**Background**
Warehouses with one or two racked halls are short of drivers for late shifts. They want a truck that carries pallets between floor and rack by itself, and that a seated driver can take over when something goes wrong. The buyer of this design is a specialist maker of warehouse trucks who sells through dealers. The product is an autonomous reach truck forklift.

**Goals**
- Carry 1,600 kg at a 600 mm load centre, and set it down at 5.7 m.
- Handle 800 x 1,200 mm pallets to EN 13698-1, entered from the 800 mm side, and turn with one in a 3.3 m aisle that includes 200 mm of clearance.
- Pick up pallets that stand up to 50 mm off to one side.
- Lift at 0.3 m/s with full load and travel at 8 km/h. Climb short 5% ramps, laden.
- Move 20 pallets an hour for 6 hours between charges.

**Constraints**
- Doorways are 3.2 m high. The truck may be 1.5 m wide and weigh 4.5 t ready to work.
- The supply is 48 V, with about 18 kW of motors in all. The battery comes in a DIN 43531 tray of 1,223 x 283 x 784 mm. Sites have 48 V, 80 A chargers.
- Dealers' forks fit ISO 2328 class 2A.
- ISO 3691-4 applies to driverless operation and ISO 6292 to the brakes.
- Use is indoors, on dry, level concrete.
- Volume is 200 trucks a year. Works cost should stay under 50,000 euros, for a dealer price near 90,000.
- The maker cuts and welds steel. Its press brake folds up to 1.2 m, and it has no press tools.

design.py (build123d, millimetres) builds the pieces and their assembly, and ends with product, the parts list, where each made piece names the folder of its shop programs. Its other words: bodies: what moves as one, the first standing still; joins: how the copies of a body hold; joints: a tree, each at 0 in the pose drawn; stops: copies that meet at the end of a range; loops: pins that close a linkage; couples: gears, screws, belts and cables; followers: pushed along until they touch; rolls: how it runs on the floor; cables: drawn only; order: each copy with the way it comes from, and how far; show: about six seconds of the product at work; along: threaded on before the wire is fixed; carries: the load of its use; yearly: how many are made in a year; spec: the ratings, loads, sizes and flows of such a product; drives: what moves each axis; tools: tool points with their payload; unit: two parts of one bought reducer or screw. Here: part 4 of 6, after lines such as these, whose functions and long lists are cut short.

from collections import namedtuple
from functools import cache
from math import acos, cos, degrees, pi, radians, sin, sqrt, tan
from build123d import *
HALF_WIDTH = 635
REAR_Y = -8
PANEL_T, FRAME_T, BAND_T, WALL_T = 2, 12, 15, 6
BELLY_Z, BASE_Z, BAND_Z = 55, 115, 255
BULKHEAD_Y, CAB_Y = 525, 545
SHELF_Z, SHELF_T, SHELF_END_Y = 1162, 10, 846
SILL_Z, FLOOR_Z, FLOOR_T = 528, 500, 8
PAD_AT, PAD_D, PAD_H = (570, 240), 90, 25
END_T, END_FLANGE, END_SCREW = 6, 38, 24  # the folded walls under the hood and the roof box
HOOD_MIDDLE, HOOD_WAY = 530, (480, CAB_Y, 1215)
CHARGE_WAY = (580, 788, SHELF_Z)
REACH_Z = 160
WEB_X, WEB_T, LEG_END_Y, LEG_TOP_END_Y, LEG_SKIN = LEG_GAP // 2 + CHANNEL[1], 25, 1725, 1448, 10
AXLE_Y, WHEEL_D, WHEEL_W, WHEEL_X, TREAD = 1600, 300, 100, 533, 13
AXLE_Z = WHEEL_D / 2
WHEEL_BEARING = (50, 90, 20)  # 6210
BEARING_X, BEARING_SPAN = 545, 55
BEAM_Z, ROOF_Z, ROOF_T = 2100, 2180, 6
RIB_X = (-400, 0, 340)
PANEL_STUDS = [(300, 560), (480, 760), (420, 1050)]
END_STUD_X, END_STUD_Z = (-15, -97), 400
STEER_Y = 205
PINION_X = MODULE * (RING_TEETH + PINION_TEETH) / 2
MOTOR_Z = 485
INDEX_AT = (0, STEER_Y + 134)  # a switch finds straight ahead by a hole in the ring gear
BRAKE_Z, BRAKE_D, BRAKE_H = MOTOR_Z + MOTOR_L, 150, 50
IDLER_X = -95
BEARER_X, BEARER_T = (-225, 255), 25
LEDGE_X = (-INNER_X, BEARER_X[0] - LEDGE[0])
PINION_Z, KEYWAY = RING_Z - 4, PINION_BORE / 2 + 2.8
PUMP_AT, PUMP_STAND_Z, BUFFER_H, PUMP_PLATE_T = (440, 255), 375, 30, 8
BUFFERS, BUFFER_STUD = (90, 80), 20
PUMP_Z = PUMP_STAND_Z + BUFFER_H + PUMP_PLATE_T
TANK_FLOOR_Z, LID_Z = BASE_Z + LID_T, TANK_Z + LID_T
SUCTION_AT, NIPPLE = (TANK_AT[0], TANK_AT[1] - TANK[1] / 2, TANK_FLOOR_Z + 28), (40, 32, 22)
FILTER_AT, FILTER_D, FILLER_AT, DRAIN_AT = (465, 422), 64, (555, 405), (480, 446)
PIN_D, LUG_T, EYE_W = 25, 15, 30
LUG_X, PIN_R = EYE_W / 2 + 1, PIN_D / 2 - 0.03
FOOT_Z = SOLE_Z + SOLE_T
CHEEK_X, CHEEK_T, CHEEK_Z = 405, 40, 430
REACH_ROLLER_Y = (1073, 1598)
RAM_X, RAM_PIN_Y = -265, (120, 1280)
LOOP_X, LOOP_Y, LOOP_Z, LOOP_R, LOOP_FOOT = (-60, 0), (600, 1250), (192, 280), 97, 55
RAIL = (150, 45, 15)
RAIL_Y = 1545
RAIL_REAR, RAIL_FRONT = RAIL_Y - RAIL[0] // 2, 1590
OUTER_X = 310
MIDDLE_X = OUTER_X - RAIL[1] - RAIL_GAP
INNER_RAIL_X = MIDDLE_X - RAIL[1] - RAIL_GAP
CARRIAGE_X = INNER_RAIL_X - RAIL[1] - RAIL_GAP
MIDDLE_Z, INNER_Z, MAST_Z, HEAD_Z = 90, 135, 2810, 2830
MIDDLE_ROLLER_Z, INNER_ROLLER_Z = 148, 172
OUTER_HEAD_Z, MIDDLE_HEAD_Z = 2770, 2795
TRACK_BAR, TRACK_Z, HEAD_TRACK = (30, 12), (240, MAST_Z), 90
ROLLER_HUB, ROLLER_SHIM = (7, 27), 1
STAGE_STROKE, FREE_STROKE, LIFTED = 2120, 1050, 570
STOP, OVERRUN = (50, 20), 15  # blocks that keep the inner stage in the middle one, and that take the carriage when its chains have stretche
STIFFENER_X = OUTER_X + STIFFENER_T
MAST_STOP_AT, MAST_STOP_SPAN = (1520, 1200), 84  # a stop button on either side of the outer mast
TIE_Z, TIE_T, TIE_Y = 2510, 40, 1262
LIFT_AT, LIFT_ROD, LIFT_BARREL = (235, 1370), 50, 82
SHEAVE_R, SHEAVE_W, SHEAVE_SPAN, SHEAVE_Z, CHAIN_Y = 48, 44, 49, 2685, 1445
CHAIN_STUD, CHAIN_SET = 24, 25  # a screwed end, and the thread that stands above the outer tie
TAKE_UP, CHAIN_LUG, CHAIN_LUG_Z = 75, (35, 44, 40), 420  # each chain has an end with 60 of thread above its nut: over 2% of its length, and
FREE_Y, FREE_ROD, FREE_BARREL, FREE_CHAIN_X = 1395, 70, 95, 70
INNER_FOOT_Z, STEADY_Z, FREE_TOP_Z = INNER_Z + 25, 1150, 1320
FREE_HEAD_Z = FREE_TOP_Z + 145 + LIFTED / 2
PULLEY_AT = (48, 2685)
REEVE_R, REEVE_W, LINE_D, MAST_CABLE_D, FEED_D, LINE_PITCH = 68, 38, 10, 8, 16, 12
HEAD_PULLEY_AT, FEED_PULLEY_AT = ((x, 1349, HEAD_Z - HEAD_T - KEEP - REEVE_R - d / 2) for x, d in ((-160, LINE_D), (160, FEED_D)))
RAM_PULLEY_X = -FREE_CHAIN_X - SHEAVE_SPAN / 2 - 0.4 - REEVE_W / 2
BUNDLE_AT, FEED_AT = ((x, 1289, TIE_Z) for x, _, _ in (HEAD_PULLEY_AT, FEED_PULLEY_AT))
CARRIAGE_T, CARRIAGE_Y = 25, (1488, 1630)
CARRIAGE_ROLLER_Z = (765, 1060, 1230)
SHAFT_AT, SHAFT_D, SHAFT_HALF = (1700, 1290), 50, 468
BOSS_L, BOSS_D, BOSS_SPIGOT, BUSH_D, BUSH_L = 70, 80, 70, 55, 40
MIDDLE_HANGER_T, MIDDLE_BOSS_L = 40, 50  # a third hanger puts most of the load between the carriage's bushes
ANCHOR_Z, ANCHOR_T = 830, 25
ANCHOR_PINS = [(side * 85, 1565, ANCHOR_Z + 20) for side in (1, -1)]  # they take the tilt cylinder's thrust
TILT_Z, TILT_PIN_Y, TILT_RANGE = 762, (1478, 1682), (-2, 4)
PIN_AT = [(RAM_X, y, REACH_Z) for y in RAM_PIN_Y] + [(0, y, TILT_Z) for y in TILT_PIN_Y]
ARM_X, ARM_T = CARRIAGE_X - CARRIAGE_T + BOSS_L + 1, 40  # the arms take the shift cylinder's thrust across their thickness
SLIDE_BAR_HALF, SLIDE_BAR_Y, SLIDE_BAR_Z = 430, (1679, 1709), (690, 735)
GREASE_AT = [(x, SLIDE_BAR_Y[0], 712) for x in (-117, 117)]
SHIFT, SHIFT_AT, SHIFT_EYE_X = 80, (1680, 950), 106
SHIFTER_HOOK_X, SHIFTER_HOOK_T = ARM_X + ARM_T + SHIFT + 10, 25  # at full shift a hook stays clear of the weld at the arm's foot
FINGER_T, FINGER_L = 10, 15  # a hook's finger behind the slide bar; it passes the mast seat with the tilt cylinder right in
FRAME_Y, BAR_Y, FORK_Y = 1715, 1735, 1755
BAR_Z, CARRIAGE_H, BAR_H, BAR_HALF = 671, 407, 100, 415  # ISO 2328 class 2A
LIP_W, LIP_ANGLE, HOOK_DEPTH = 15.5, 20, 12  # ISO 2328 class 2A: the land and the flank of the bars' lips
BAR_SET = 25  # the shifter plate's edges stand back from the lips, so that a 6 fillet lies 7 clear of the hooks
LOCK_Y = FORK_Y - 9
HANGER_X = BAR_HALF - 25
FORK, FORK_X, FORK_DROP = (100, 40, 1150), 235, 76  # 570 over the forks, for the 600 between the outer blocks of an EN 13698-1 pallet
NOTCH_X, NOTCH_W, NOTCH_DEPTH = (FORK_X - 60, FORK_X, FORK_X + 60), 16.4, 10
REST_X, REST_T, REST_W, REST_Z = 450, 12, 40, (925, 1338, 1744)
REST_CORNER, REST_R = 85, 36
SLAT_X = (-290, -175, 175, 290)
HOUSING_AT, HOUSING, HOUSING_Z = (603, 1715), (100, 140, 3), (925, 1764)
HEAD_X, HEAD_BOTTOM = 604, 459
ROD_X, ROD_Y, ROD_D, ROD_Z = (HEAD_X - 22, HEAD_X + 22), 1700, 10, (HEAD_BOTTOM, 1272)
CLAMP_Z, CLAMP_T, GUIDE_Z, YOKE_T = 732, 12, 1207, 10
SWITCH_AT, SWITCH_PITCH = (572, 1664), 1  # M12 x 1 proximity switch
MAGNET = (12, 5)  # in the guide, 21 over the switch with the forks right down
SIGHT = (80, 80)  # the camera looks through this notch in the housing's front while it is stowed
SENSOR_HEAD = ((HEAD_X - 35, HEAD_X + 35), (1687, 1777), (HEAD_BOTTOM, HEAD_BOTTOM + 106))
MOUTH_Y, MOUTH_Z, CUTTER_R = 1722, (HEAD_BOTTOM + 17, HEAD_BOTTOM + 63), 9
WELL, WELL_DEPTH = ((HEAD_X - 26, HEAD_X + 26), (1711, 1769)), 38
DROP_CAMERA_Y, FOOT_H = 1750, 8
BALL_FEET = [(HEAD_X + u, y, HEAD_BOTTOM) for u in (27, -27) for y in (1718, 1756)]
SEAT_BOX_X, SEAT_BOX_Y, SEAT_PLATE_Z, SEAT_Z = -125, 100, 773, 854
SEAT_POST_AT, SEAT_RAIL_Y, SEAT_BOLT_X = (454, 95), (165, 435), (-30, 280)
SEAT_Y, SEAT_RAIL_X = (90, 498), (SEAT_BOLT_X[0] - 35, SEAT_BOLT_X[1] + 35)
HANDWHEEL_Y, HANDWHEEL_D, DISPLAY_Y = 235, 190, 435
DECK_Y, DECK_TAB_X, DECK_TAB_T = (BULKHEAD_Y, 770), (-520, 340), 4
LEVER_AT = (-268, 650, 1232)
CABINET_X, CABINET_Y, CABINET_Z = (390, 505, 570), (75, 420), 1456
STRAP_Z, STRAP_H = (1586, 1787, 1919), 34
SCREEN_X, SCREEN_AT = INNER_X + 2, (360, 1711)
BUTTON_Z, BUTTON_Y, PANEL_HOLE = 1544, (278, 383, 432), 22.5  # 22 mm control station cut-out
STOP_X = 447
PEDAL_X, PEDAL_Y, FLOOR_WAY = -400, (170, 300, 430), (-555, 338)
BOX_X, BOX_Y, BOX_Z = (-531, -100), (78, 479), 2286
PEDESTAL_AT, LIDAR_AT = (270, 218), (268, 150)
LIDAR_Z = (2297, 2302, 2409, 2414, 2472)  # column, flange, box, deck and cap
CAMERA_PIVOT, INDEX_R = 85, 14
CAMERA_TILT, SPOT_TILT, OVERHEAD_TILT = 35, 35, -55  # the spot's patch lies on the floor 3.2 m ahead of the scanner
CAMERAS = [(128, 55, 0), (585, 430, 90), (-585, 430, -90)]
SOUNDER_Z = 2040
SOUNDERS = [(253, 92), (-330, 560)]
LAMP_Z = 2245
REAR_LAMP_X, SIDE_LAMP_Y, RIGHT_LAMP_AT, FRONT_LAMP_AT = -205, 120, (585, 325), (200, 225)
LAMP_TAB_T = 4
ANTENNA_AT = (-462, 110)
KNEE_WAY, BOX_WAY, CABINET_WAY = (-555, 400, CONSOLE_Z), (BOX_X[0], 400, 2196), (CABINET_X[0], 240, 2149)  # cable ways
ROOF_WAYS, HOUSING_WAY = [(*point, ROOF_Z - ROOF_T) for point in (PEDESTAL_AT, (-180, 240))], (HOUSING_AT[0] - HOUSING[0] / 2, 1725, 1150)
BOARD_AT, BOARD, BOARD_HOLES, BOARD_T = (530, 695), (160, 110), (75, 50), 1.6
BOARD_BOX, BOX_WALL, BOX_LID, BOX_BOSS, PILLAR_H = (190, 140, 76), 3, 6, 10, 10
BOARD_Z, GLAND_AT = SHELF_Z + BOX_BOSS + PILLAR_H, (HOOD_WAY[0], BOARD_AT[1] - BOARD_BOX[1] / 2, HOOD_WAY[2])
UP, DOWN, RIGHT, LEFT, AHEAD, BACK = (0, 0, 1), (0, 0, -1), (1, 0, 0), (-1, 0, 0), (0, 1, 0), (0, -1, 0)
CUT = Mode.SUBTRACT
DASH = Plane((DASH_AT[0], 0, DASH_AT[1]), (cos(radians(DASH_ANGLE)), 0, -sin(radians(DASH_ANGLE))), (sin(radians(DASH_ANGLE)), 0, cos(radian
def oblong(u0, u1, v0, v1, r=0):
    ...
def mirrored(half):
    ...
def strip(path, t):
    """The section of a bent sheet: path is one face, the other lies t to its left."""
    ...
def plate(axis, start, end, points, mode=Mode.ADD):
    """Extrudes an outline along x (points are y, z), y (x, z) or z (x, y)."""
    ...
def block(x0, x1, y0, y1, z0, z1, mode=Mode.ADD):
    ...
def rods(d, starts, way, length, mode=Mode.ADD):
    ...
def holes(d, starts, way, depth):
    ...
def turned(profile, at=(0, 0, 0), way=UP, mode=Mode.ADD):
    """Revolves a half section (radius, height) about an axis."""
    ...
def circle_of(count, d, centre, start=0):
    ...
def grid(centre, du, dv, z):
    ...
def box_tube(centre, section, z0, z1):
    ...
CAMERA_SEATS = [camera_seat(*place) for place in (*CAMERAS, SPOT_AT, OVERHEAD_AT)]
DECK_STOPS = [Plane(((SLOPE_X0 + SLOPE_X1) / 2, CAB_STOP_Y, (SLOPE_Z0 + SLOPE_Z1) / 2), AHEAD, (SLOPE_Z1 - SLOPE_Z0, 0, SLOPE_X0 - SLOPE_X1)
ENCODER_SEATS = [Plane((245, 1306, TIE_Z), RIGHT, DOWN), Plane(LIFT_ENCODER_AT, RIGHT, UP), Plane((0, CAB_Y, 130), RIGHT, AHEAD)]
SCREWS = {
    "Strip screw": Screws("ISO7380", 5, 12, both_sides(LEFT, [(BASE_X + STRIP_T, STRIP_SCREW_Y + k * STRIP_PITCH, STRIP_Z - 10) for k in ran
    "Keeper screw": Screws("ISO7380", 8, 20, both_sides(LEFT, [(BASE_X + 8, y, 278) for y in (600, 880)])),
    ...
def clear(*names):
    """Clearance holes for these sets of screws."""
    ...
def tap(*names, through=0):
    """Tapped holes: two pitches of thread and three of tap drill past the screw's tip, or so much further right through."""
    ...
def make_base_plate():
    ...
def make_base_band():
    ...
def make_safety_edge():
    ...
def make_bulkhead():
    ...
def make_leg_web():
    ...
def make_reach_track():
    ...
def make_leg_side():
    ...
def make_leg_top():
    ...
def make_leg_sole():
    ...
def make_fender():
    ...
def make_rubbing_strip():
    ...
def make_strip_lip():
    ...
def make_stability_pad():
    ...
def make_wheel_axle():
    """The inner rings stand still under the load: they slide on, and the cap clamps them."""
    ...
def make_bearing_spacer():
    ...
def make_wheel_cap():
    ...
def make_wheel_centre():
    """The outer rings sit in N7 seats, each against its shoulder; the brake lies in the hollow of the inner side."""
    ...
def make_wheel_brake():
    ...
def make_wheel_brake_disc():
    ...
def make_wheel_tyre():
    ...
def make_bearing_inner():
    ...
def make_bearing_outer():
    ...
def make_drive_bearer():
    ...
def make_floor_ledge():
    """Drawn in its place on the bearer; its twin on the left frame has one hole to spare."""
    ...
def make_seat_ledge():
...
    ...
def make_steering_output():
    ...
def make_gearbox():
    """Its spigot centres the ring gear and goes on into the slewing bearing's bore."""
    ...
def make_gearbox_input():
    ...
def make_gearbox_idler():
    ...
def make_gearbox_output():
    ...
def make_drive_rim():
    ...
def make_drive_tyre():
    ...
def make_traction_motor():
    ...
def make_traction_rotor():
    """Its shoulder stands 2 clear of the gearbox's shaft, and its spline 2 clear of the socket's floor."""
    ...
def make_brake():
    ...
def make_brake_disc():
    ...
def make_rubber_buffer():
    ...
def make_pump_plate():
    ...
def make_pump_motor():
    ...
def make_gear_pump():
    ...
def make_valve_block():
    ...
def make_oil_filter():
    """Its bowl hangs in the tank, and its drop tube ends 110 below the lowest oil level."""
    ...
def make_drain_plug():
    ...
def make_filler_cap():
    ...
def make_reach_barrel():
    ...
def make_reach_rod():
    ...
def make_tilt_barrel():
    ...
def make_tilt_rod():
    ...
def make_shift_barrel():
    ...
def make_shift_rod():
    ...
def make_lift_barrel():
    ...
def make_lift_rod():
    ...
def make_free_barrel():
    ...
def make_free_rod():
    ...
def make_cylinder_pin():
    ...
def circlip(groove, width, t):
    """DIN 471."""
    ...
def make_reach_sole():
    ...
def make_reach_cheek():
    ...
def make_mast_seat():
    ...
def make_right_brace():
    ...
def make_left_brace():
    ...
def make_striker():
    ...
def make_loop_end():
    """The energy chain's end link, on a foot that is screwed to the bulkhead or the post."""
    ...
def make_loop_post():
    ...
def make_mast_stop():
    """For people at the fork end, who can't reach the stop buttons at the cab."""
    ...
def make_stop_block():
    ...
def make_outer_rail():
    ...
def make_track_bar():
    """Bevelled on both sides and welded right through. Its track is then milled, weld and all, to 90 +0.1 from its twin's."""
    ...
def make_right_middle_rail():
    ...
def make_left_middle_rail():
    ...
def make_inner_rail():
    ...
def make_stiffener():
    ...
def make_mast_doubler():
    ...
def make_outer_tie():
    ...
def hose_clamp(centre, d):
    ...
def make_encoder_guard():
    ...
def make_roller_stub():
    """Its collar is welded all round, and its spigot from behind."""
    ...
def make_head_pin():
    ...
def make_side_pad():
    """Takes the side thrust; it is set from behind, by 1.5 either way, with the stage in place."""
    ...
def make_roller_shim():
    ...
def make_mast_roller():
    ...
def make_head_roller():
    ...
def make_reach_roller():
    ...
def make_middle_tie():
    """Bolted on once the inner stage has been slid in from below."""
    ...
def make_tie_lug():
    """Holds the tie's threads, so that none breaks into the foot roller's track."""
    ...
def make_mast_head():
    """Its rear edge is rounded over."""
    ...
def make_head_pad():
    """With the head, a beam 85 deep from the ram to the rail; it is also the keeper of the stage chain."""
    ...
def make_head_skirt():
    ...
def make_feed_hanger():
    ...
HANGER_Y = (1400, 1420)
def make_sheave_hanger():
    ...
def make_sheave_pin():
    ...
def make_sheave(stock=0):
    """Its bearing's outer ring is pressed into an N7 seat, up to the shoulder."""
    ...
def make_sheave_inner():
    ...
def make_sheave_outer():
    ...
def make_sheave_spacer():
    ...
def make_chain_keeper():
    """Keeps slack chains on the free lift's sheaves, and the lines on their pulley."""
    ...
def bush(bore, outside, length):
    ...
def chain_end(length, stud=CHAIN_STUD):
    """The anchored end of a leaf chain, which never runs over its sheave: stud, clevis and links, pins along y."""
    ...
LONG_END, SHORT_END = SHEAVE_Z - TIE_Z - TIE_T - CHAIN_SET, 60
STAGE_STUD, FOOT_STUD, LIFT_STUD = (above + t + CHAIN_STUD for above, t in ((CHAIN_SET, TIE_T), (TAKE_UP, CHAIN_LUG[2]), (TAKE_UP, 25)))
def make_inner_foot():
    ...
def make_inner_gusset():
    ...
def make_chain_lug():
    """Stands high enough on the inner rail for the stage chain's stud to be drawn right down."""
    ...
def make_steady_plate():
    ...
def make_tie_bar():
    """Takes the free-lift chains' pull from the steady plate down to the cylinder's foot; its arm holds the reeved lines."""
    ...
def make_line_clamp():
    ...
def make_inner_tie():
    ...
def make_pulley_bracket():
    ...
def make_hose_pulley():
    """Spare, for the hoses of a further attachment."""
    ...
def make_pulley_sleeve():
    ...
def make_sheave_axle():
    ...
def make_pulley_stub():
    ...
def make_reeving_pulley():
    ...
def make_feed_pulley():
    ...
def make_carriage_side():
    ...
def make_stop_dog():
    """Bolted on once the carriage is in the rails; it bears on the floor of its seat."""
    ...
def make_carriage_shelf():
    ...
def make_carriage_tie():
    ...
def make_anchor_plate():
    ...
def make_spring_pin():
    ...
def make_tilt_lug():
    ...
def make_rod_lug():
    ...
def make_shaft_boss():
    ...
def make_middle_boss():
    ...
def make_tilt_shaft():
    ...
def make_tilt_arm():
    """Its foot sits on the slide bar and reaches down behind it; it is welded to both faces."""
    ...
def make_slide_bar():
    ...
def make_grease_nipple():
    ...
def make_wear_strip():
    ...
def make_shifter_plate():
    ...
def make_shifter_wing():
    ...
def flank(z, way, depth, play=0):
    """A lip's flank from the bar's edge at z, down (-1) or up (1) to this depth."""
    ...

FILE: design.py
def cut_flank(z, way):
    edge, foot = flank(z, way, BAR_SET)
    plate("x", -BAR_HALF, BAR_HALF, [edge, foot, (foot[0], z)], CUT)


def top_bar_blank():
    z = BAR_Z + CARRIAGE_H
    with BuildPart() as part:
        plate("y", BAR_Y, FORK_Y, oblong(-BAR_HALF, BAR_HALF, z - BAR_H, z))
        for x in NOTCH_X:  # for the fork locks
            for side in (1, -1):
                plate("y", BAR_Y, FORK_Y, oblong(side * x - NOTCH_W / 2, side * x + NOTCH_W / 2, z - NOTCH_DEPTH, z), CUT)
        tap("Backrest bolt", through=5)
    return part.part


def make_top_bar():
    with BuildPart() as part:
        add(top_bar_blank())
        cut_flank(BAR_Z + CARRIAGE_H, -1)
    return part.part


def make_bottom_bar():
    with BuildPart() as part:
        block(12 - BAR_HALF, BAR_HALF - 12, BAR_Y, FORK_Y, BAR_Z, BAR_Z + BAR_H)
        cut_flank(BAR_Z, 1)
    return part.part


def make_shifter_hanger():
    y, z = SHAFT_AT
    with BuildPart() as part:
        plate("x", HANGER_X, BAR_HALF, [(1685, 935, 10), (FRAME_Y, 935), (FRAME_Y, 1200, 40), (y + 46, z - 35, 35), (y + 46, z + 46, 45), (y - 46, z + 46, 45), (y - 40, 1000, 60)])
        holes(BOSS_SPIGOT + 0.4, [(HANGER_X, y, z)], RIGHT, BAR_HALF - HANGER_X)
    return part.part


def make_middle_hanger():
    (y, z), top = SHAFT_AT, BAR_Z + CARRIAGE_H
    with BuildPart() as part:
        plate("x", -MIDDLE_HANGER_T / 2, MIDDLE_HANGER_T / 2, [(1690, 985), (FRAME_Y, 985), (FRAME_Y, top), (y + 48, top), (y + 48, z + 48, 47), (y - 48, z + 48, 47), (y - 42, 1060, 60)])
        holes(BOSS_SPIGOT + 0.4, [(-MIDDLE_HANGER_T / 2, y, z)], RIGHT, MIDDLE_HANGER_T)
    return part.part


def make_shifter_hook():
    y, z = SLIDE_BAR_Y[0] - 1, SLIDE_BAR_Z[1] + 1
    with BuildPart() as part:
        plate("x", SHIFTER_HOOK_X, SHIFTER_HOOK_X + SHIFTER_HOOK_T, [(FRAME_Y, z), (y, z), (y, z - FINGER_L), (y - FINGER_T, z - FINGER_L, 4), (y - FINGER_T, z + 34, 12), (FRAME_Y, z + 34)])
    return part.part


def make_fork():
    wide, t, long = FORK
    heel, top, face = BAR_Z - FORK_DROP, BAR_Z + CARRIAGE_H, FORK_Y + t
    low, back = BAR_Z - 0.2, FORK_Y - 35
    with BuildPart() as part:
        plate("x", -wide / 2, wide / 2, [(FORK_Y, heel, 30), (face + 620, heel + 3), (face + long, heel + 37), (face + long, heel + 45), (face, heel + 45, 18), (face, top + 87, 6), (FORK_Y, top + 87, 6)])
        plate("x", -wide / 2, wide / 2, [(FORK_Y, top), *flank(top, -1, HOOK_DEPTH, 0.3), (back, top - HOOK_DEPTH), (back, top + 27, 6), (FORK_Y, top + 27)])
        plate("x", -wide / 2, wide / 2, [(FORK_Y, low), *flank(low, 1, HOOK_DEPTH, 0.8), (back, low + HOOK_DEPTH), (back, BAR_Z - 22, 6), (FORK_Y, BAR_Z - 22)])
        for side in (1, -1):
            plate("z", heel, heel + 50, [(side * wide / 2, face + long - 70), (side * wide / 2, face + long), (side * 25, face + long)], CUT)
        block(-22, 22, face + 760, face + 900, heel + 2, heel + 25)
        holes(16, [(0, LOCK_Y, top - HOOK_DEPTH)], UP, 39)
    return part.part


REST_Y = (FORK_Y, FORK_Y + REST_W)


def make_backrest_hoop():
    z0, _, z2 = REST_Z
    with BuildPart() as part:
        plate("y", *REST_Y, strip(mirrored([(REST_X, z0), (REST_X, z2 - REST_CORNER, REST_R), (REST_X - REST_CORNER, z2, REST_R)]), REST_T))
    return part.part


def make_backrest_bar():
    with BuildPart() as part:
        block(REST_T - REST_X, REST_X - REST_T, *REST_Y, REST_Z[1], REST_Z[1] + REST_T)
    return part.part


def make_backrest_slat():
    with BuildPart() as part:
        block(-4, 4, *REST_Y, REST_Z[1] + REST_T, REST_Z[2] - REST_T)
    return part.part


def make_backrest_foot():
    with BuildPart() as part:
        plate("y", FORK_Y, FORK_Y + REST_T, oblong(368, REST_X - REST_T, 971, 1069))
        clear("Backrest bolt")
    return part.part


# Drop sensor


def make_housing_web():
    wall, top, shoulder = HOUSING_AT[0] - HOUSING[0] / 2, HOUSING_Z[1], REST_Z[2] - REST_CORNER - 20
    with BuildPart() as part:
        plate("y", FORK_Y + 2, FORK_Y + 8, [(REST_X, REST_Z[0]), (wall, REST_Z[0]), (wall, top), (REST_X + 35, top), (REST_X + 35, shoulder + 35), (REST_X, shoulder)])
    return part.part


def make_sensor_housing():
    with BuildPart() as part:
        box_tube(HOUSING_AT, HOUSING, *HOUSING_Z)
        holes(16, [HOUSING_WAY], RIGHT, HOUSING[2])
        plate("y", HOUSING_AT[1], HOUSING_AT[1] + HOUSING[1], oblong(HOUSING_AT[0] - SIGHT[0] / 2, HOUSING_AT[0] + SIGHT[0] / 2, HOUSING_Z[0] - 20, HOUSING_Z[0] + SIGHT[1], CUTTER_R), CUT)
        clear("Guide screw")
    return part.part


def make_housing_cap():
    (x, y), (w, h, wall) = HOUSING_AT, HOUSING
    with BuildPart() as part:
        plate("z", HOUSING_Z[1], HOUSING_Z[1] + 3, oblong(x - w / 2, x + w / 2, y - h / 2, y + h / 2, 2 * wall))
    return part.part


def make_rod_guide():
    front = HOUSING_AT[1] + HOUSING[1] / 2 - HOUSING[2]
    with BuildPart() as part:
        block(HEAD_X - 44, HEAD_X + 36, front - 130, front, GUIDE_Z, ROD_Z[1])
        holes(ROD_D + 0.2, [(x, ROD_Y, GUIDE_Z) for x in ROD_X], UP, ROD_Z[1] - GUIDE_Z)
        holes(MAGNET[0], [(*SWITCH_AT, GUIDE_Z)], UP, MAGNET[1] + 3)
        tap("Guide screw")
    return part.part


def make_switch_magnet():
    with BuildPart() as part:
        rods(MAGNET[0] + 0.1, [(*SWITCH_AT, GUIDE_Z + 0.5)], UP, MAGNET[1])
    return part.part


def make_sensor_rod():
    with BuildPart() as part:
        rods(ROD_D, [(ROD_X[0], ROD_Y, ROD_Z[0])], UP, ROD_Z[1] - ROD_Z[0])
        tap("Yoke screw")
    return part.part

def make_rod_yoke():
    """Slides in the housing, so that the rods are held at their tops as they rise."""
    (x, y), (w, h, wall) = HOUSING_AT, HOUSING
    u, v = w / 2 - wall - 0.6, h / 2 - wall - 0.6
    with BuildPart() as part:
        plate("z", ROD_Z[1], ROD_Z[1] + YOKE_T, oblong(x - u, x + u, y - v, y + v, 12))
        clear("Yoke screw")
    return part.part


def make_rod_clamp():
    (x, y), right = SWITCH_AT, ROD_X[1] + 14
    with BuildPart() as part:
        plate("z", CLAMP_Z - CLAMP_T, CLAMP_Z, [(x - 12, y - 12, 6), (x + 14, y - 12, 6), (x + 26, ROD_Y - 12, 8), (right, ROD_Y - 12, 5), (right, ROD_Y + 15, 5), (x - 12, ROD_Y + 15, 5)])
        holes(ROD_D + 0.1, [(u, ROD_Y, CLAMP_Z) for u in ROD_X], DOWN, CLAMP_T)
        holes(12, [(x, y, CLAMP_Z)], DOWN, CLAMP_T)
        tap("Clamp screw", through=2)
    return part.part


def make_proximity_switch():
    with BuildPart() as part:
        turned([(0, 0), (6, 0), (6, -CLAMP_T), (8.5, -CLAMP_T), (8.5, -CLAMP_T - 4), (6, -CLAMP_T - 4), (6, -45), (0, -45)])
    return part.part


def make_sensor_head():
    (x0, x1), (y0, y1), (z0, z1) = SENSOR_HEAD
    with BuildPart() as part:
        block(x0, x1, y0, y1, z0, z1)
        plate("x", x0, x1, oblong(MOUTH_Y, y1 + 20, *MOUTH_Z, CUTTER_R), CUT)
        plate("z", z1 - WELL_DEPTH, z1, oblong(*WELL[0], *WELL[1], CUTTER_R), CUT)
        holes(ROD_D + 0.1, [(x, ROD_Y, z0) for x in ROD_X], UP, z1 - z0)
        holes(10, [(HEAD_X, DROP_CAMERA_Y, MOUTH_Z[1])], UP, 10)  # cable way
        holes(5, [(x, y0, z) for (x, _, z), _ in SCREWS["Head screw"].places], AHEAD, ROD_Y - y0)
        holes(6, BALL_FEET, UP, 11)
        holes(5, BALL_FEET, UP, 14)
        clear("Drop camera screw")
    return part.part


def make_ball_foot():
    """Rolls on the striker as the forks tilt and shift."""
    with BuildPart() as part:  # its ball is drawn as part of it
        turned([(0, -9), (3, -9), (3, 0), (6.5, 0), (6.5, 4), (4, 5.5), (0, 5.5)])
        with Locations((0, 0, FOOT_H - 4)):
            Sphere(4)
    return part.part


def make_drop_camera():
    with BuildPart() as part:
        plate("z", HEAD_BOTTOM + 17, HEAD_BOTTOM + 57, oblong(HEAD_X - 24, HEAD_X + 24, DROP_CAMERA_Y - 19, DROP_CAMERA_Y + 27, 4))
        tap("Drop camera screw")
    return part.part


# Standard parts


@cache
def screw(standard, d, length):
    key = {3: 2.5, 4: 3, 4.2: 3, 5: 4, 6: 5, 8: 6, 10: 8, 12: 10, 16: 14}[d]
    with BuildPart() as part:
        tip = 3.4 if standard == "TAPPING" else 0.5
        turned([(0, -length), (d / 2 - tip / 2, -length), (d / 2, tip - length), (d / 2, 0), (0, 0)])
        if standard == "ISO4017":
            plate("z", 0, {12: 7.5, 16: 10}[d], [p[:2] for p in circle_of(6, 1.5 * d / cos(pi / 6), (0, 0, 0))])
            return part.part
        if standard == "ISO4762":
            top, head = d, {3: 5.5, 4: 7, 5: 8.5, 6: 10, 8: 13, 10: 16, 12: 18, 16: 24}[d] / 2
            turned([(0, 0), (head, 0), (head, 0.9 * d), (head - 0.1 * d, d), (0, d)])
        elif standard == "ISO10642":
            top, key = 0, key - 2
            turned([(0, 0), (1.12 * d, 0), (0, -1.12 * d)])
        elif standard == "ISO4026":
            top, key = 0, d / 2
        else:
            head, top = {4.2: (4, 3.4), 5: (4.75, 2.75), 6: (5.25, 3.3), 8: (7, 4.4)}[d]
            turned([(0, 0), (head, 0), (head, 0.15 * top), (0.8 * head, 0.65 * top), (0.45 * head, top), (0, top)])
            key -= 1
        plate("z", top - 0.35 * d, top, [p[:2] for p in circle_of(6, key / cos(pi / 6), (0, 0, 0))], CUT)
    return part.part


NUTS = {6: (10, 5.2), 8: (13, 6.8), 16: (24, 14.8), 22: (26, 5), 32: (41, 7)}  # across flats and height


def nut(d):
    flats, high = NUTS[d]
    with BuildPart() as part:
        plate("z", 0, high, [p[:2] for p in circle_of(6, flats / cos(pi / 6), (0, 0, 0))])
        holes(d, [(0, 0, 0)], UP, high)
    return part.part


def make_washer():
    with BuildPart() as part:
        turned(oblong(3.2, 9, 0, 1.6))
    return part.part


def grommet(hole, wall=3):
    r = hole / 2
    with BuildPart() as part:
        turned([(r - 2.5, -2), (r + 2, -2), (r + 2, 0), (r, 0), (r, wall), (r + 1.5, wall), (r, wall + 3), (r - 2.5, wall + 3)])
    return part.part


def weld_stud(length):
    with BuildPart() as part:
        turned([(0, 0), (3.75, 0), (3.75, 1), (3, 1), (3, length), (0, length)])
    return part.part


# Placing


def at(point, way=UP, x_dir=None):
    """A piece's z axis along way, its origin on point."""
    return Plane(origin=point, x_dir=x_dir, z_dir=way).location


def slid_pair(piece):
    """A plate that lies across x, and its twin on the other side."""
    box = piece.bounding_box()
    return [Location() * piece, Pos(-box.min.X - box.max.X, 0, 0) * piece]


def flipped_pair(piece):
    """A piece, and its twin turned over about y to the other side."""
    box = piece.bounding_box()
    return [Location() * piece, Pos(0, 0, box.min.Z + box.max.Z) * Rot(0, 180, 0) * piece]


def spun_pair(piece, x, y):
    """A piece, and its twin turned half round an upright axis."""
    return [Location() * piece, Pos(2 * x, 2 * y, 0) * Rot(0, 0, 180) * piece]


def placed(places, piece):
    return [place * piece for place in places]


def outward(x, points, lift=0):
    """Places on both sides of the truck whose z axes point away from its middle."""
    return [at((side * (x + lift), y, z), (side, 0, 0)) for side in (1, -1) for y, z in points]


def stage(x, z):
    return [Pos(x, RAIL_Y, z), Pos(-x, RAIL_Y, z) * Rot(0, 0, 180)]


def clevis(x, y, z, turn=0):
    return [Pos(x + u, y, z) * Rot(turn, 0, 0) for u in (LUG_X, -LUG_X - LUG_T)]


def fitted(name):
    standard, d, length, places = SCREWS[name]
    return [at(point, -Vector(way)) * screw(standard, d, length) for point, way in places]


REACH_STUBS = outward(CHEEK_X + CHEEK_T, [(y, REACH_Z) for y in REACH_ROLLER_Y])
MAST_STUBS = [place for x, heights in ((MIDDLE_X, [MIDDLE_ROLLER_Z]), (INNER_RAIL_X, [INNER_ROLLER_Z]), (CARRIAGE_X, CARRIAGE_ROLLER_Z)) for place in outward(x, [(RAIL_Y, z) for z in heights])]
HEAD_STUBS, HEAD_PINS = ([at((side * (x - RAIL[2]), RAIL_Y, z), (-side, 0, 0)) for side in (1, -1)] for x, z in ((MIDDLE_X, MIDDLE_HEAD_Z), (OUTER_X, OUTER_HEAD_Z)))
STUBS = REACH_STUBS + MAST_STUBS + HEAD_STUBS
TRACKS = [place * Pos(0, y, 0) for x in (MIDDLE_X, INNER_RAIL_X) for place in stage(x, 0) for y in (HEAD_TRACK / 2, -HEAD_TRACK / 2 - TRACK_BAR[1])]
STAGE_STOPS = outward(INNER_RAIL_X, [(RAIL_Y, MIDDLE_HEAD_Z - (HEAD_TRACK + STOP[0]) / 2 - STAGE_STROKE - OVERRUN)])
CARRIAGE_STOPS = [Pos(side * (CARRIAGE_X - STOP[0] / 2), RAIL_Y, FOOT_Z) for side in (1, -1)]
LOOP_ENDS = [Pos(sum(LOOP_X) / 2, y, sum(LOOP_Z) / 2) * Rot(turn, 0, 0) for y, turn in zip(LOOP_Y, (0, 180))]
FEED_PULLEY = at(FEED_PULLEY_AT, LEFT)
PINS = [at((x + LUG_X + LUG_T, y, z), LEFT) for x, y, z in PIN_AT]
STAGE_SHEAVES = [at((side * LIFT_AT[0], CHAIN_Y, SHEAVE_Z), AHEAD) for side in (1, -1)]
FREE_SHEAVES = outward(FREE_CHAIN_X, [(FREE_Y, FREE_HEAD_Z)])
HEAD_PULLEY, RAM_PULLEY = at(HEAD_PULLEY_AT, RIGHT), at((RAM_PULLEY_X, FREE_Y, FREE_HEAD_Z), LEFT)
BOSSES = outward(CARRIAGE_X - CARRIAGE_T, [SHAFT_AT]) + [at((side * BAR_HALF, *SHAFT_AT), (-side, 0, 0)) for side in (1, -1)]
MIDDLE_BOSS = at((0, *SHAFT_AT), RIGHT)
SIDE_STUDS = [at((side * (HALF_WIDTH - PANEL_T), y, z), (-side, 0, 0)) for side in (1, -1) for y, z in PANEL_STUDS]
SHORT_STUDS = [at((x, REAR_Y + PANEL_T, END_STUD_Z), AHEAD) for x in END_STUD_X] + [at((side * x, y, z), (-side, 0, 0)) for side in (1, -1) for x, y, z in DOOR_STUDS]
STUD_WASHERS = [place * Pos(0, 0, grip) for place, grip in zip(SIDE_STUDS + SHORT_STUDS, [FRAME_T] * 6 + [WALL_T] * 2 + [4] * 4)]
LAMPS = [(at((REAR_LAMP_X, BOX_Y[0], LAMP_Z), BACK), 2), (at((BOX_X[0], SIDE_LAMP_Y, LAMP_Z), LEFT), END_T),
         (at((*RIGHT_LAMP_AT, LAMP_Z), RIGHT), LAMP_TAB_T), (at((*FRONT_LAMP_AT, LAMP_Z), AHEAD), LAMP_TAB_T)]
BUTTONS = [(at((STOP_X, CABINET_Y[0], BUTTON_Z), BACK), 3)] + [(at((SCREEN_X + 5, y, BUTTON_Z), RIGHT), 5) for y in BUTTON_Y]
AIMED = [seat * Pos(0, 0, CAMERA_PIVOT) * Rot(tilt, 0, 0) for seat, tilt in zip(CAMERA_SEATS, (*[CAMERA_TILT] * len(CAMERAS), SPOT_TILT, OVERHEAD_TILT))]
SHEAVES = STAGE_SHEAVES + FREE_SHEAVES
BOARD_PLACE = Pos(*BOARD_AT, BOARD_Z) * Rot(0, 0, 180)
HOSE_PULLEY = at((PULLEY_AT[0], RAIL_REAR - 40, PULLEY_AT[1]), AHEAD)
HANDWHEEL = DASH.location * Pos(0, HANDWHEEL_Y, 0)
PINION = Pos(PINION_X, STEER_Y, PINION_Z)
REACH_AXIS = at((RAM_X, RAM_PIN_Y[0], REACH_Z), AHEAD, RIGHT)
TILT_AXIS = at((0, TILT_PIN_Y[0], TILT_Z), AHEAD, RIGHT)
SHIFT_AXIS = at((-ARM_X, *SHIFT_AT), RIGHT, DOWN)
LIFT_AXES = [Pos(side * LIFT_AT[0], LIFT_AT[1], FOOT_Z) for side in (1, -1)]
WHEEL_BEARINGS = [at((side * (BEARING_X + k * BEARING_SPAN), AXLE_Y, AXLE_Z), (side, 0, 0)) for side in (1, -1) for k in (0, 1)]
AXLE = [(AXLE_Y, AXLE_Z)]
CHARGING = at((2 * HOOD_MIDDLE - HOOD_WAY[0], SHELF_END_Y, HOOD_WAY[2]), AHEAD)
STAGE_ANCHORS = [Pos(side * (LIFT_AT[0] + SHEAVE_R), CHAIN_Y, TIE_Z + TIE_T) for side in (1, -1)]
LIFT_ANCHORS = [Pos(side * FREE_CHAIN_X, FREE_Y - SHEAVE_R, STEADY_Z) * Rot(0, 0, 90) for side in (1, -1)]
FOOT_ANCHORS = [Pos(side * (LIFT_AT[0] - SHEAVE_R), CHAIN_Y, CHAIN_LUG_Z) for side in (1, -1)]
ANCHOR_NUTS = [place * Pos(0, 0, z) for places, grip in ((STAGE_ANCHORS, TIE_T), (LIFT_ANCHORS, 25), (FOOT_ANCHORS, CHAIN_LUG[2])) for place in places for z in (0, -grip - NUTS[16][1])]

if __name__ == "__main__":
    assembly = Compound(children=[
        Location() * make_base_plate(),  # Base plate-1
        Location() * make_base_band(),  # Base band-1
        Location() * make_safety_edge(),  # Safety edge-1
        Location() * make_bulkhead(),  # Bulkhead-1
        *slid_pair(make_leg_web()),  # Leg web
        *flipped_pair(make_reach_track()),  # Reach track
        *slid_pair(make_leg_side()),  # Leg side
        *slid_pair(make_leg_top()),  # Leg top
        *slid_pair(make_leg_sole()),  # Leg sole
        *slid_pair(make_fender()),  # Fender
        *slid_pair(make_rubbing_strip()),  # Rubbing strip
        *slid_pair(make_strip_lip()),  # Strip lip
        *placed([Pos(side * PAD_AT[0], PAD_AT[1], BELLY_Z - PAD_H) for side in (1, -1)], make_stability_pad()),  # Stability pad
        *placed(outward(WEB_X, AXLE), make_wheel_axle()),  # Wheel axle
        *placed(WHEEL_BEARINGS, make_bearing_inner()),  # Bearing inner ring
        *placed(WHEEL_BEARINGS, make_bearing_outer()),  # Bearing outer ring
        *placed(outward(BEARING_X + WHEEL_BEARING[2], AXLE), make_bearing_spacer()),  # Bearing spacer
        *placed(outward(BEARING_X + BEARING_SPAN + WHEEL_BEARING[2], AXLE), make_wheel_cap()),  # Wheel cap
        *placed(outward(WHEEL_X, AXLE), make_wheel_centre()),  # Wheel centre
        *placed(outward(WHEEL_X, AXLE), make_wheel_tyre()),  # Wheel tyre
        *flipped_pair(make_wheel_brake()),  # Wheel brake
        *placed(outward(WEB_X + WEB_T, AXLE), make_wheel_brake_disc()),  # Wheel brake disc
        *placed([Pos(x - BEARER_X[0], 0, 0) for x in BEARER_X], make_drive_bearer()),  # Drive bearer
        *placed([Pos(x - LEDGE_X[1], 0, 0) for x in LEDGE_X], make_floor_ledge()),  # Floor ledge
        Location() * make_seat_ledge(),  # Seat ledge-1
        Location() * make_seat_post(),  # Seat post-1
        *placed(clevis(RAM_X, RAM_PIN_Y[0], REACH_Z), make_short_lug()),  # Short lug
        *spun_pair(make_pump_stand(), *PUMP_AT),  # Pump stand
        Location() * make_oil_tank(),  # Oil tank-1
        Location() * make_tank_lid(),  # Tank lid-1
        Location() * make_tank_floor(),  # Tank floor-1
        Location() * make_tank_ear(),  # Tank ear-1
        at((*DRAIN_AT, BASE_Z), DOWN) * make_drain_plug(),  # Drain plug-1
        at(SUCTION_AT, BACK) * make_suction_nipple(),  # Suction nipple-1
        *slid_pair(make_tray_rail()),  # Tray rail
        Location() * make_battery_tray(),  # Battery tray-1
        Location() * make_battery_wall(),  # Battery wall-1
        Location() * make_shelf(),  # Shelf-1
        at(CHARGE_WAY, DOWN) * grommet(36, SHELF_T),  # Shelf grommet-1
        Location() * make_battery(),  # Battery-1
        *slid_pair(make_battery_door()),  # Battery door
        *slid_pair(make_battery_stop()),  # Battery stop
        *slid_pair(make_hold_down()),  # Hold down
        *slid_pair(make_battery_keeper()),  # Battery keeper
        *spun_pair(make_hood_end(), HOOD_MIDDLE, (CAB_Y + SHELF_END_Y) / 2),  # Hood end
        at(HOOD_WAY, AHEAD) * grommet(36, END_T),  # Hood grommet-1
        CHARGING * make_charging_socket(),  # Charging socket-1
        CHARGING * Pos(0, 0, -END_T - NUTS[32][1]) * nut(32),  # Socket nut-1
        Location() * make_hood(),  # Hood-1
        Location() * make_right_frame(),  # Right frame-1
        Location() * make_left_frame(),  # Left frame-1
        Location() * make_rear_wall(),  # Rear wall-1
        Location() * make_right_panel(),  # Right panel-1
        Location() * make_left_panel(),  # Left panel-1
        *placed(SIDE_STUDS, weld_stud(25)),  # Long stud
        *placed(SHORT_STUDS, weld_stud(16)),  # Short stud
        *placed(STUD_WASHERS, make_washer()),  # Stud washer
        *placed([place * Pos(0, 0, 1.6) for place in STUD_WASHERS], nut(6)),  # Stud nut
        Location() * make_rear_beam(),  # Rear beam-1
        Location() * make_front_beam(),  # Front beam-1
        Location() * make_roof_plate(),  # Roof plate-1
        *placed([Pos(x, 0, 0) for x in RIB_X], make_roof_rib()),  # Roof rib
        Location() * make_scanner_block(),  # Scanner block-1
        Location() * make_scanner_shelf(),  # Scanner shelf-1
        Location() * make_scanner_hood(),  # Scanner hood-1
        Location() * make_scanner_lid(),  # Scanner lid-1
        Location() * make_floor(),  # Floor-1
        Location() * make_floor_hatch(),  # Floor hatch-1
        *placed([Pos(PEDAL_X, y, FLOOR_Z + FLOOR_T) for y in PEDAL_Y], make_pedal()),  # Pedal
        Location() * make_seat_wall(),  # Seat wall-1
        Location() * make_seat_rib(),  # Seat rib-1
        Location() * make_seat_plate(),  # Seat plate-1
        Location() * make_seat_apron(),  # Seat apron-1
        *placed([Pos(0, y - SEAT_RAIL_Y[0], 0) for y in SEAT_RAIL_Y], make_seat_rail()),  # Seat rail
        *placed([at((x, y, (SEAT_PLATE_Z + 6 + SEAT_Z) / 2), way, AHEAD) for x, way in zip(SEAT_RAIL_X, (RIGHT, LEFT)) for y in SEAT_RAIL_Y], make_tube_plug()),  # Tube plug
        Pos(*SEAT_POST_AT, SEAT_PLATE_Z + 6) * make_post_knuckle(),  # Post knuckle-1
        Location() * make_seat(),  # Seat-1
        Location() * make_console(),  # Console-1
        Location() * make_deck(),  # Deck-1
        *placed([Pos(x - DECK_TAB_X[0], 0, 0) for x in DECK_TAB_X], make_deck_tab()),  # Deck tab
        Location() * make_knee_cover(),  # Knee cover-1
        Location() * make_knee_end(),  # Knee end-1
        Location() * make_knee_foot(),  # Knee foot-1
        HANDWHEEL * make_steering_sensor(),  # Steering sensor-1
        HANDWHEEL * make_steering_shaft(),  # Steering shaft-1
        HANDWHEEL * make_handwheel(),  # Handwheel-1
        HANDWHEEL * Pos(0, -60, 34) * make_wheel_knob(),  # Wheel knob-1
        DASH.location * Pos(-75, DISPLAY_Y, 0) * make_display(),  # Display-1
        Pos(*LEVER_AT) * make_lever_module(),  # Lever module-1
        *placed([seat.location for seat in DECK_STOPS], make_deck_stop()),  # Deck stop
        Location() * make_cabinet(),  # Cabinet-1
        *placed([Pos(0, 0, z) for z in STRAP_Z], make_cabinet_strap()),  # Cabinet strap
        *placed([at(KNEE_WAY, DOWN), at(HOUSING_WAY, RIGHT)], grommet(16)),  # Small grommet
        at(BOX_WAY, RIGHT) * grommet(16, END_T),  # Box grommet-1
        at(CABINET_WAY, RIGHT) * grommet(32),  # Large grommet-1
        *placed([at(way, UP) for way in ROOF_WAYS], grommet(36, ROOF_T)),  # Roof grommet
        Location() * make_stop_plate(),  # Stop plate-1
        Location() * make_screen_frame(),  # Screen frame-1
        Location() * make_screen(),  # Screen-1
        Location() * make_screen_glass(),  # Screen glass-1
        Location() * make_button_box(),  # Button box-1
        at(BOX_LAMP_AT, BACK) * make_box_lamp(),  # Box lamp-1
        *placed([place for place, _ in BUTTONS[:2]], make_stop_button()),  # Stop button
        BUTTONS[2][0] * make_start_button(),  # Start button-1
        BUTTONS[3][0] * make_key_switch(),  # Key switch-1
        *placed([place for place, _ in LAMPS], make_signal_lamp()),  # Signal lamp
        *placed([place * Pos(0, 0, -grip - 5) for place, grip in LAMPS + BUTTONS], nut(22)),  # Panel nut
        *spun_pair(make_box_wall(), sum(BOX_X) / 2, sum(BOX_Y) / 2),  # Box wall
        Location() * make_box_cover(),  # Box cover-1
        Pos(*ANTENNA_AT, BOX_Z) * make_antenna(),  # Antenna-1
        at((*ANTENNA_AT, BOX_Z - 2), DOWN) * nut(6),  # Antenna nut-1
        *placed([Pos(*RIGHT_LAMP_AT), Pos(*FRONT_LAMP_AT) * Rot(0, 0, 90)], make_lamp_tab()),  # Lamp tab
        Location() * make_roof_tab(),  # Roof tab-1
        *placed([seat * Rot(0, 0, turn) for seat in CAMERA_SEATS for turn in (0, 180)], make_camera_cheek()),  # Camera cheek
        *placed(AIMED[:3], make_camera()),  # Camera
        AIMED[3] * make_spot_lamp(),  # Spot lamp-1
        AIMED[4] * make_overhead_sensor(),  # Overhead sensor-1
        Pos(*SOUNDERS[0], 0) * make_rear_tab(),  # Rear tab-1
        Pos(*SOUNDERS[1], 0) * Rot(0, 0, 180) * make_front_tab(),  # Front tab-1
        *placed([Pos(*SOUNDERS[0], SOUNDER_Z), Pos(*SOUNDERS[1], SOUNDER_Z + 15) * Rot(0, 0, 180)], make_sounder()),  # Sounder
        Location() * make_lidar_column(),  # Lidar column-1
        Location() * make_lidar_flange(),  # Lidar flange-1
        Location() * make_lidar_foot(),  # Lidar foot-1
        Location() * make_lidar_box(),  # Lidar box-1
        Location() * make_lidar_deck(),  # Lidar deck-1
        Location() * make_lidar_cap(),  # Lidar cap-1
        Location() * make_lidar(),  # Lidar-1
        Pos(*LIDAR_AT, LIDAR_Z[4] + 50) * make_lidar_dome(),  # Lidar dome-1
        Location() * make_heat_plate(),  # Heat plate-1
        Location() * cased_unit("Inverter", 8),  # Inverter-1
        Location() * cased_unit("Steering inverter", 3),  # Steering inverter-1
        Location() * cased_unit("Converter", 3),  # Converter-1
        Location() * cased_unit("Contactor", 2),  # Contactor-1
        Location() * cased_unit("Main fuse", 2),  # Main fuse-1
        Location() * cased_unit("Control fuse", 2),  # Control fuse-1
        Location() * cased_unit("Steering fuse", 2),  # Steering fuse-1
        Location() * cased_unit("Fuse block"),  # Fuse block-1
        Location() * cased_unit("Battery plug"),  # Battery plug-1
        Location() * cased_unit("Computer"),  # Computer-1
        Location() * cased_unit("Network switch"),  # Network switch-1
        Location() * cased_unit("Safety controller"),  # Safety controller-1
        Location() * cased_unit("Radio"),  # Radio-1
        Location() * cased_unit("Scanner"),  # Scanner-1
        Location() * cased_unit("Diverter valve"),  # Diverter valve-1
        Location() * cased_unit("Carriage node"),  # Carriage node-1
        Location() * make_board_box(),  # Board box-1
        Location() * make_board_lid(),  # Board lid-1
        Location() * make_board_gland(),  # Board gland-1
        BOARD_PLACE * make_valve_board(),  # Valve board-1
        *placed([Pos(*point) for point in grid(BOARD_AT, *BOARD_HOLES, SHELF_Z + BOX_BOSS)], make_board_pillar()),  # Board pillar
        *placed([seat.location for seat in ENCODER_SEATS], make_wire_encoder()),  # Wire encoder
        Location() * make_drive_plate(),  # Drive plate-1
        Location() * make_gear_guard(),  # Gear guard-1
        Pos(*INDEX_AT, MOTOR_Z) * make_index_switch(),  # Index switch-1
        Location() * make_slew_outer(),  # Slew outer ring-1
        Location() * make_slew_inner(),  # Slew inner ring-1
        Location() * make_ring_shim(),  # Ring shim-1
        Location() * make_ring_gear(),  # Ring gear-1
        PINION * make_steering_pinion(),  # Steering pinion-1
        PINION * make_pinion_key(),  # Pinion key-1
        PINION * Pos(0, 0, -4) * make_pinion_washer(),  # Pinion washer-1
        PINION * make_steering_output(),  # Steering output-1
        Location() * make_steering_motor(),  # Steering motor-1
        Location() * make_gearbox(),  # Gearbox-1
        Pos(0, STEER_Y, 0) * make_gearbox_input(),  # Gearbox input-1
        Pos(IDLER_X, STEER_Y, 0) * make_gearbox_idler(),  # Gearbox idler-1
        Location() * make_gearbox_output(),  # Gearbox output-1
        Location() * make_drive_rim(),  # Drive rim-1
        Location() * make_drive_tyre(),  # Drive tyre-1
        Location() * make_traction_motor(),  # Traction motor-1
        Pos(0, STEER_Y, MOTOR_Z) * make_traction_rotor(),  # Traction rotor-1
        Location() * make_brake(),  # Brake-1
        Pos(0, STEER_Y, BRAKE_Z) * make_brake_disc(),  # Brake disc-1
        *placed([Pos(*point) for point in grid(PUMP_AT, *BUFFERS, PUMP_STAND_Z)], make_rubber_buffer()),  # Rubber buffer
        *placed([Pos(*point) for point in grid(PUMP_AT, *BUFFERS, PUMP_Z)], nut(8)),  # Buffer nut
        Location() * make_pump_plate(),  # Pump plate-1
        Location() * make_pump_motor(),  # Pump motor-1
        Location() * make_gear_pump(),  # Gear pump-1
        Location() * make_valve_block(),  # Valve block-1
        Location() * make_oil_filter(),  # Oil filter-1
        Pos(*FILLER_AT, LID_Z) * make_filler_cap(),  # Filler cap-1
        REACH_AXIS * make_reach_barrel(),  # Reach barrel-1
        REACH_AXIS * make_reach_rod(),  # Reach rod-1
        *placed(PINS, make_cylinder_pin()),  # Cylinder pin
        *placed([place * Pos(0, 0, 2 * (LUG_X + LUG_T) + 0.45) for place in PINS], circlip(23.9, 3.5, 1.2)),  # Pin circlip
        Location() * make_reach_sole(),  # Reach sole-1
        *slid_pair(make_reach_cheek()),  # Reach cheek
        *slid_pair(make_mast_seat()),  # Mast seat
        Location() * make_right_brace(),  # Right brace-1
        Location() * make_left_brace(),  # Left brace-1
        Location() * make_striker(),  # Striker-1
        Location() * make_loop_post(),  # Loop post-1
        *placed(LOOP_ENDS, make_loop_end()),  # Loop end
        *placed([at((side * STIFFENER_X, *MAST_STOP_AT), (side, 0, 0), UP) for side in (1, -1)], make_mast_stop()),  # Mast stop
        *placed(CARRIAGE_STOPS + STAGE_STOPS, make_stop_block()),  # Stop block
        *placed(clevis(RAM_X, RAM_PIN_Y[1], REACH_Z), make_tall_lug()),  # Tall lug
        *placed(stage(OUTER_X, FOOT_Z), make_outer_rail()),  # Outer rail
        *slid_pair(make_stiffener()),  # Stiffener
        *slid_pair(make_mast_doubler()),  # Mast doubler
        Location() * make_outer_tie(),  # Outer tie-1
        Location() * make_encoder_guard(),  # Encoder guard-1
        Location() * hose_clamp(BUNDLE_AT, 22.4),  # Bundle clamp-1
        Location() * hose_clamp(FEED_AT, FEED_D),  # Feed clamp-1
        *placed(STUBS, make_roller_stub()),  # Roller stub
        *placed([place * Pos(0, 0, z) for place in STUBS for z in (ROLLER_HUB[0] - ROLLER_SHIM, ROLLER_HUB[1])], make_roller_shim()),  # Roller shim
        *placed(REACH_STUBS, make_reach_roller()),  # Reach roller
        *placed(MAST_STUBS, make_mast_roller()),  # Mast roller
        *placed(HEAD_STUBS + HEAD_PINS, make_head_roller()),  # Head roller

        *placed(HEAD_PINS, make_head_pin()),  # Head pin
        *placed(STUBS + HEAD_PINS, make_side_pad()),  # Side pad
        *placed(TRACKS, make_track_bar()),  # Track bar
        *placed([place * Pos(0, 0, 28.15) for place in STUBS], circlip(33, 4, 1.5)),  # Roller circlip
        *placed(LIFT_AXES, make_lift_barrel()),  # Lift barrel
        *placed(LIFT_AXES, make_lift_rod()),  # Lift rod
        stage(MIDDLE_X, MIDDLE_Z)[0] * make_right_middle_rail(),  # Right middle rail-1
        stage(MIDDLE_X, MIDDLE_Z)[1] * make_left_middle_rail(),  # Left middle rail-1
        Location() * make_middle_tie(),  # Middle tie-1
        *slid_pair(make_tie_lug()),  # Tie lug
        Location() * make_mast_head(),  # Mast head-1
        *slid_pair(make_head_pad()),  # Head pad
        Location() * make_head_skirt(),  # Head skirt-1
        Location() * make_feed_hanger(),  # Feed hanger-1
        *slid_pair(make_sheave_hanger()),  # Sheave hanger
        *placed([at((side * LIFT_AT[0], HANGER_Y[0], SHEAVE_Z), AHEAD) for side in (1, -1)], make_sheave_pin()),  # Sheave pin
        *placed(SHEAVES, make_sheave()),  # Sheave
        *placed(SHEAVES, make_sheave_inner()),  # Sheave inner ring
        *placed(SHEAVES, make_sheave_outer()),  # Sheave outer ring
        *placed([place * Rot(turn, 0, 0) for place in SHEAVES for turn in (180, 0)], make_sheave_spacer()),  # Sheave spacer
        *placed([place * Pos(0, 0, CHAIN_SET) for place in STAGE_ANCHORS], chain_end(LONG_END, STAGE_STUD)),  # Stage chain adjuster
        *placed([place * Pos(0, 0, TAKE_UP) for place in FOOT_ANCHORS], chain_end(SHORT_END, FOOT_STUD)),  # Stage chain
        *placed([place * Pos(0, 0, TAKE_UP) for place in LIFT_ANCHORS], chain_end(SHORT_END, LIFT_STUD)),  # Lift chain adjuster
        *placed([Pos(side * FREE_CHAIN_X, FREE_Y + SHEAVE_R, ANCHOR_Z) * Rot(0, 0, 90) for side in (1, -1)], chain_end(SHORT_END)),  # Lift chain
        *placed(ANCHOR_NUTS, nut(16)),  # Chain nut
        *placed(stage(INNER_RAIL_X, INNER_Z), make_inner_rail()),  # Inner rail
        Location() * make_inner_foot(),  # Inner foot-1
        Location() * make_steady_plate(),  # Steady plate-1
        Location() * make_tie_bar(),  # Tie bar-1
        Location() * make_line_clamp(),  # Line clamp-1
        *slid_pair(make_inner_gusset()),  # Inner gusset
        *slid_pair(make_chain_lug()),  # Chain lug
        Location() * make_inner_tie(),  # Inner tie-1
        Location() * make_pulley_bracket(),  # Pulley bracket-1
        HOSE_PULLEY * make_hose_pulley(),  # Hose pulley-1
        HOSE_PULLEY * make_pulley_sleeve(),  # Pulley sleeve-1
        Pos(0, FREE_Y, INNER_FOOT_Z) * make_free_barrel(),  # Free barrel-1
        Pos(0, FREE_Y, INNER_FOOT_Z) * make_free_rod(),  # Free rod-1
        Location() * make_chain_keeper(),  # Chain keeper-1
        at((0, FREE_Y, FREE_HEAD_Z), RIGHT) * make_sheave_axle(),  # Sheave axle-1
        *placed([HEAD_PULLEY, FEED_PULLEY], make_pulley_stub()),  # Pulley stub
        FEED_PULLEY * make_feed_pulley(),  # Feed pulley-1
        *placed([HEAD_PULLEY, RAM_PULLEY], make_reeving_pulley()),  # Reeving pulley
        *placed([FREE_SHEAVES[0] * Pos(0, 0, SHEAVE_SPAN / 2 + 0.45), *[place * Pos(0, 0, REEVE_W / 2 + 0.45) for place in (RAM_PULLEY, HEAD_PULLEY, FEED_PULLEY)]], circlip(28.6, 3.8, 1.5)),  # Axle circlip
        *slid_pair(make_carriage_side()),  # Carriage side
        *slid_pair(make_stop_dog()),  # Stop dog
        Location() * make_carriage_shelf(),  # Carriage shelf-1
        Location() * make_carriage_tie(),  # Carriage tie-1
        Location() * make_anchor_plate(),  # Anchor plate-1
        *placed([at(point, DOWN) for point in ANCHOR_PINS], make_spring_pin()),  # Spring pin
        *placed(clevis(0, TILT_PIN_Y[0], TILT_Z, 180), make_tilt_lug()),  # Tilt lug
        *placed(clevis(0, TILT_PIN_Y[1], TILT_Z), make_rod_lug()),  # Rod lug
        TILT_AXIS * make_tilt_barrel(),  # Tilt barrel-1
        TILT_AXIS * make_tilt_rod(),  # Tilt rod-1
        *placed(BOSSES, make_shaft_boss()),  # Shaft boss
        MIDDLE_BOSS * make_middle_boss(),  # Middle boss-1
        *placed([place * Pos(0, 0, BOSS_L - 1 - BUSH_L / 2) for place in BOSSES] + [MIDDLE_BOSS], bush(SHAFT_D, BUSH_D, BUSH_L)),  # Shaft bush
        Pos(0, *SHAFT_AT) * make_tilt_shaft(),  # Tilt shaft-1
        *slid_pair(make_tilt_arm()),  # Tilt arm
        Location() * make_slide_bar(),  # Slide bar-1
        Location() * make_wear_strip(),  # Wear strip-1
        *placed([at(point, BACK) for point in GREASE_AT], make_grease_nipple()),  # Grease nipple
        SHIFT_AXIS * make_shift_barrel(),  # Shift barrel-1
        SHIFT_AXIS * make_shift_rod(),  # Shift rod-1
        Location() * make_shifter_plate(),  # Shifter plate-1
        *flipped_pair(make_shifter_wing()),  # Shifter wing
        Location() * make_top_bar(),  # Top bar-1
        Location() * make_bottom_bar(),  # Bottom bar-1
        *slid_pair(make_shifter_hanger()),  # Shifter hanger
        Location() * make_middle_hanger(),  # Middle hanger-1
        *slid_pair(make_shifter_hook()),  # Shifter hook
        *placed([Pos(side * FORK_X, 0, 0) for side in (1, -1)], make_fork()),  # Fork
        Location() * make_backrest_hoop(),  # Backrest hoop-1
        Location() * make_backrest_bar(),  # Backrest bar-1
        *placed([Pos(x, 0, 0) for x in SLAT_X], make_backrest_slat()),  # Backrest slat
        *flipped_pair(make_backrest_foot()),  # Backrest foot
        Location() * make_housing_web(),  # Housing web-1
        Location() * make_sensor_housing(),  # Sensor housing-1
        Location() * make_housing_cap(),  # Housing cap-1
        Location() * make_rod_guide(),  # Rod guide-1
        Location() * make_switch_magnet(),  # Switch magnet-1
        *placed([Pos(x - ROD_X[0], 0, 0) for x in ROD_X], make_sensor_rod()),  # Sensor rod
        Location() * make_rod_yoke(),  # Rod yoke-1
        Location() * make_rod_clamp(),  # Rod clamp-1
        Pos(*SWITCH_AT, CLAMP_Z) * make_proximity_switch(),  # Proximity switch-1
        Location() * make_sensor_head(),  # Sensor head-1
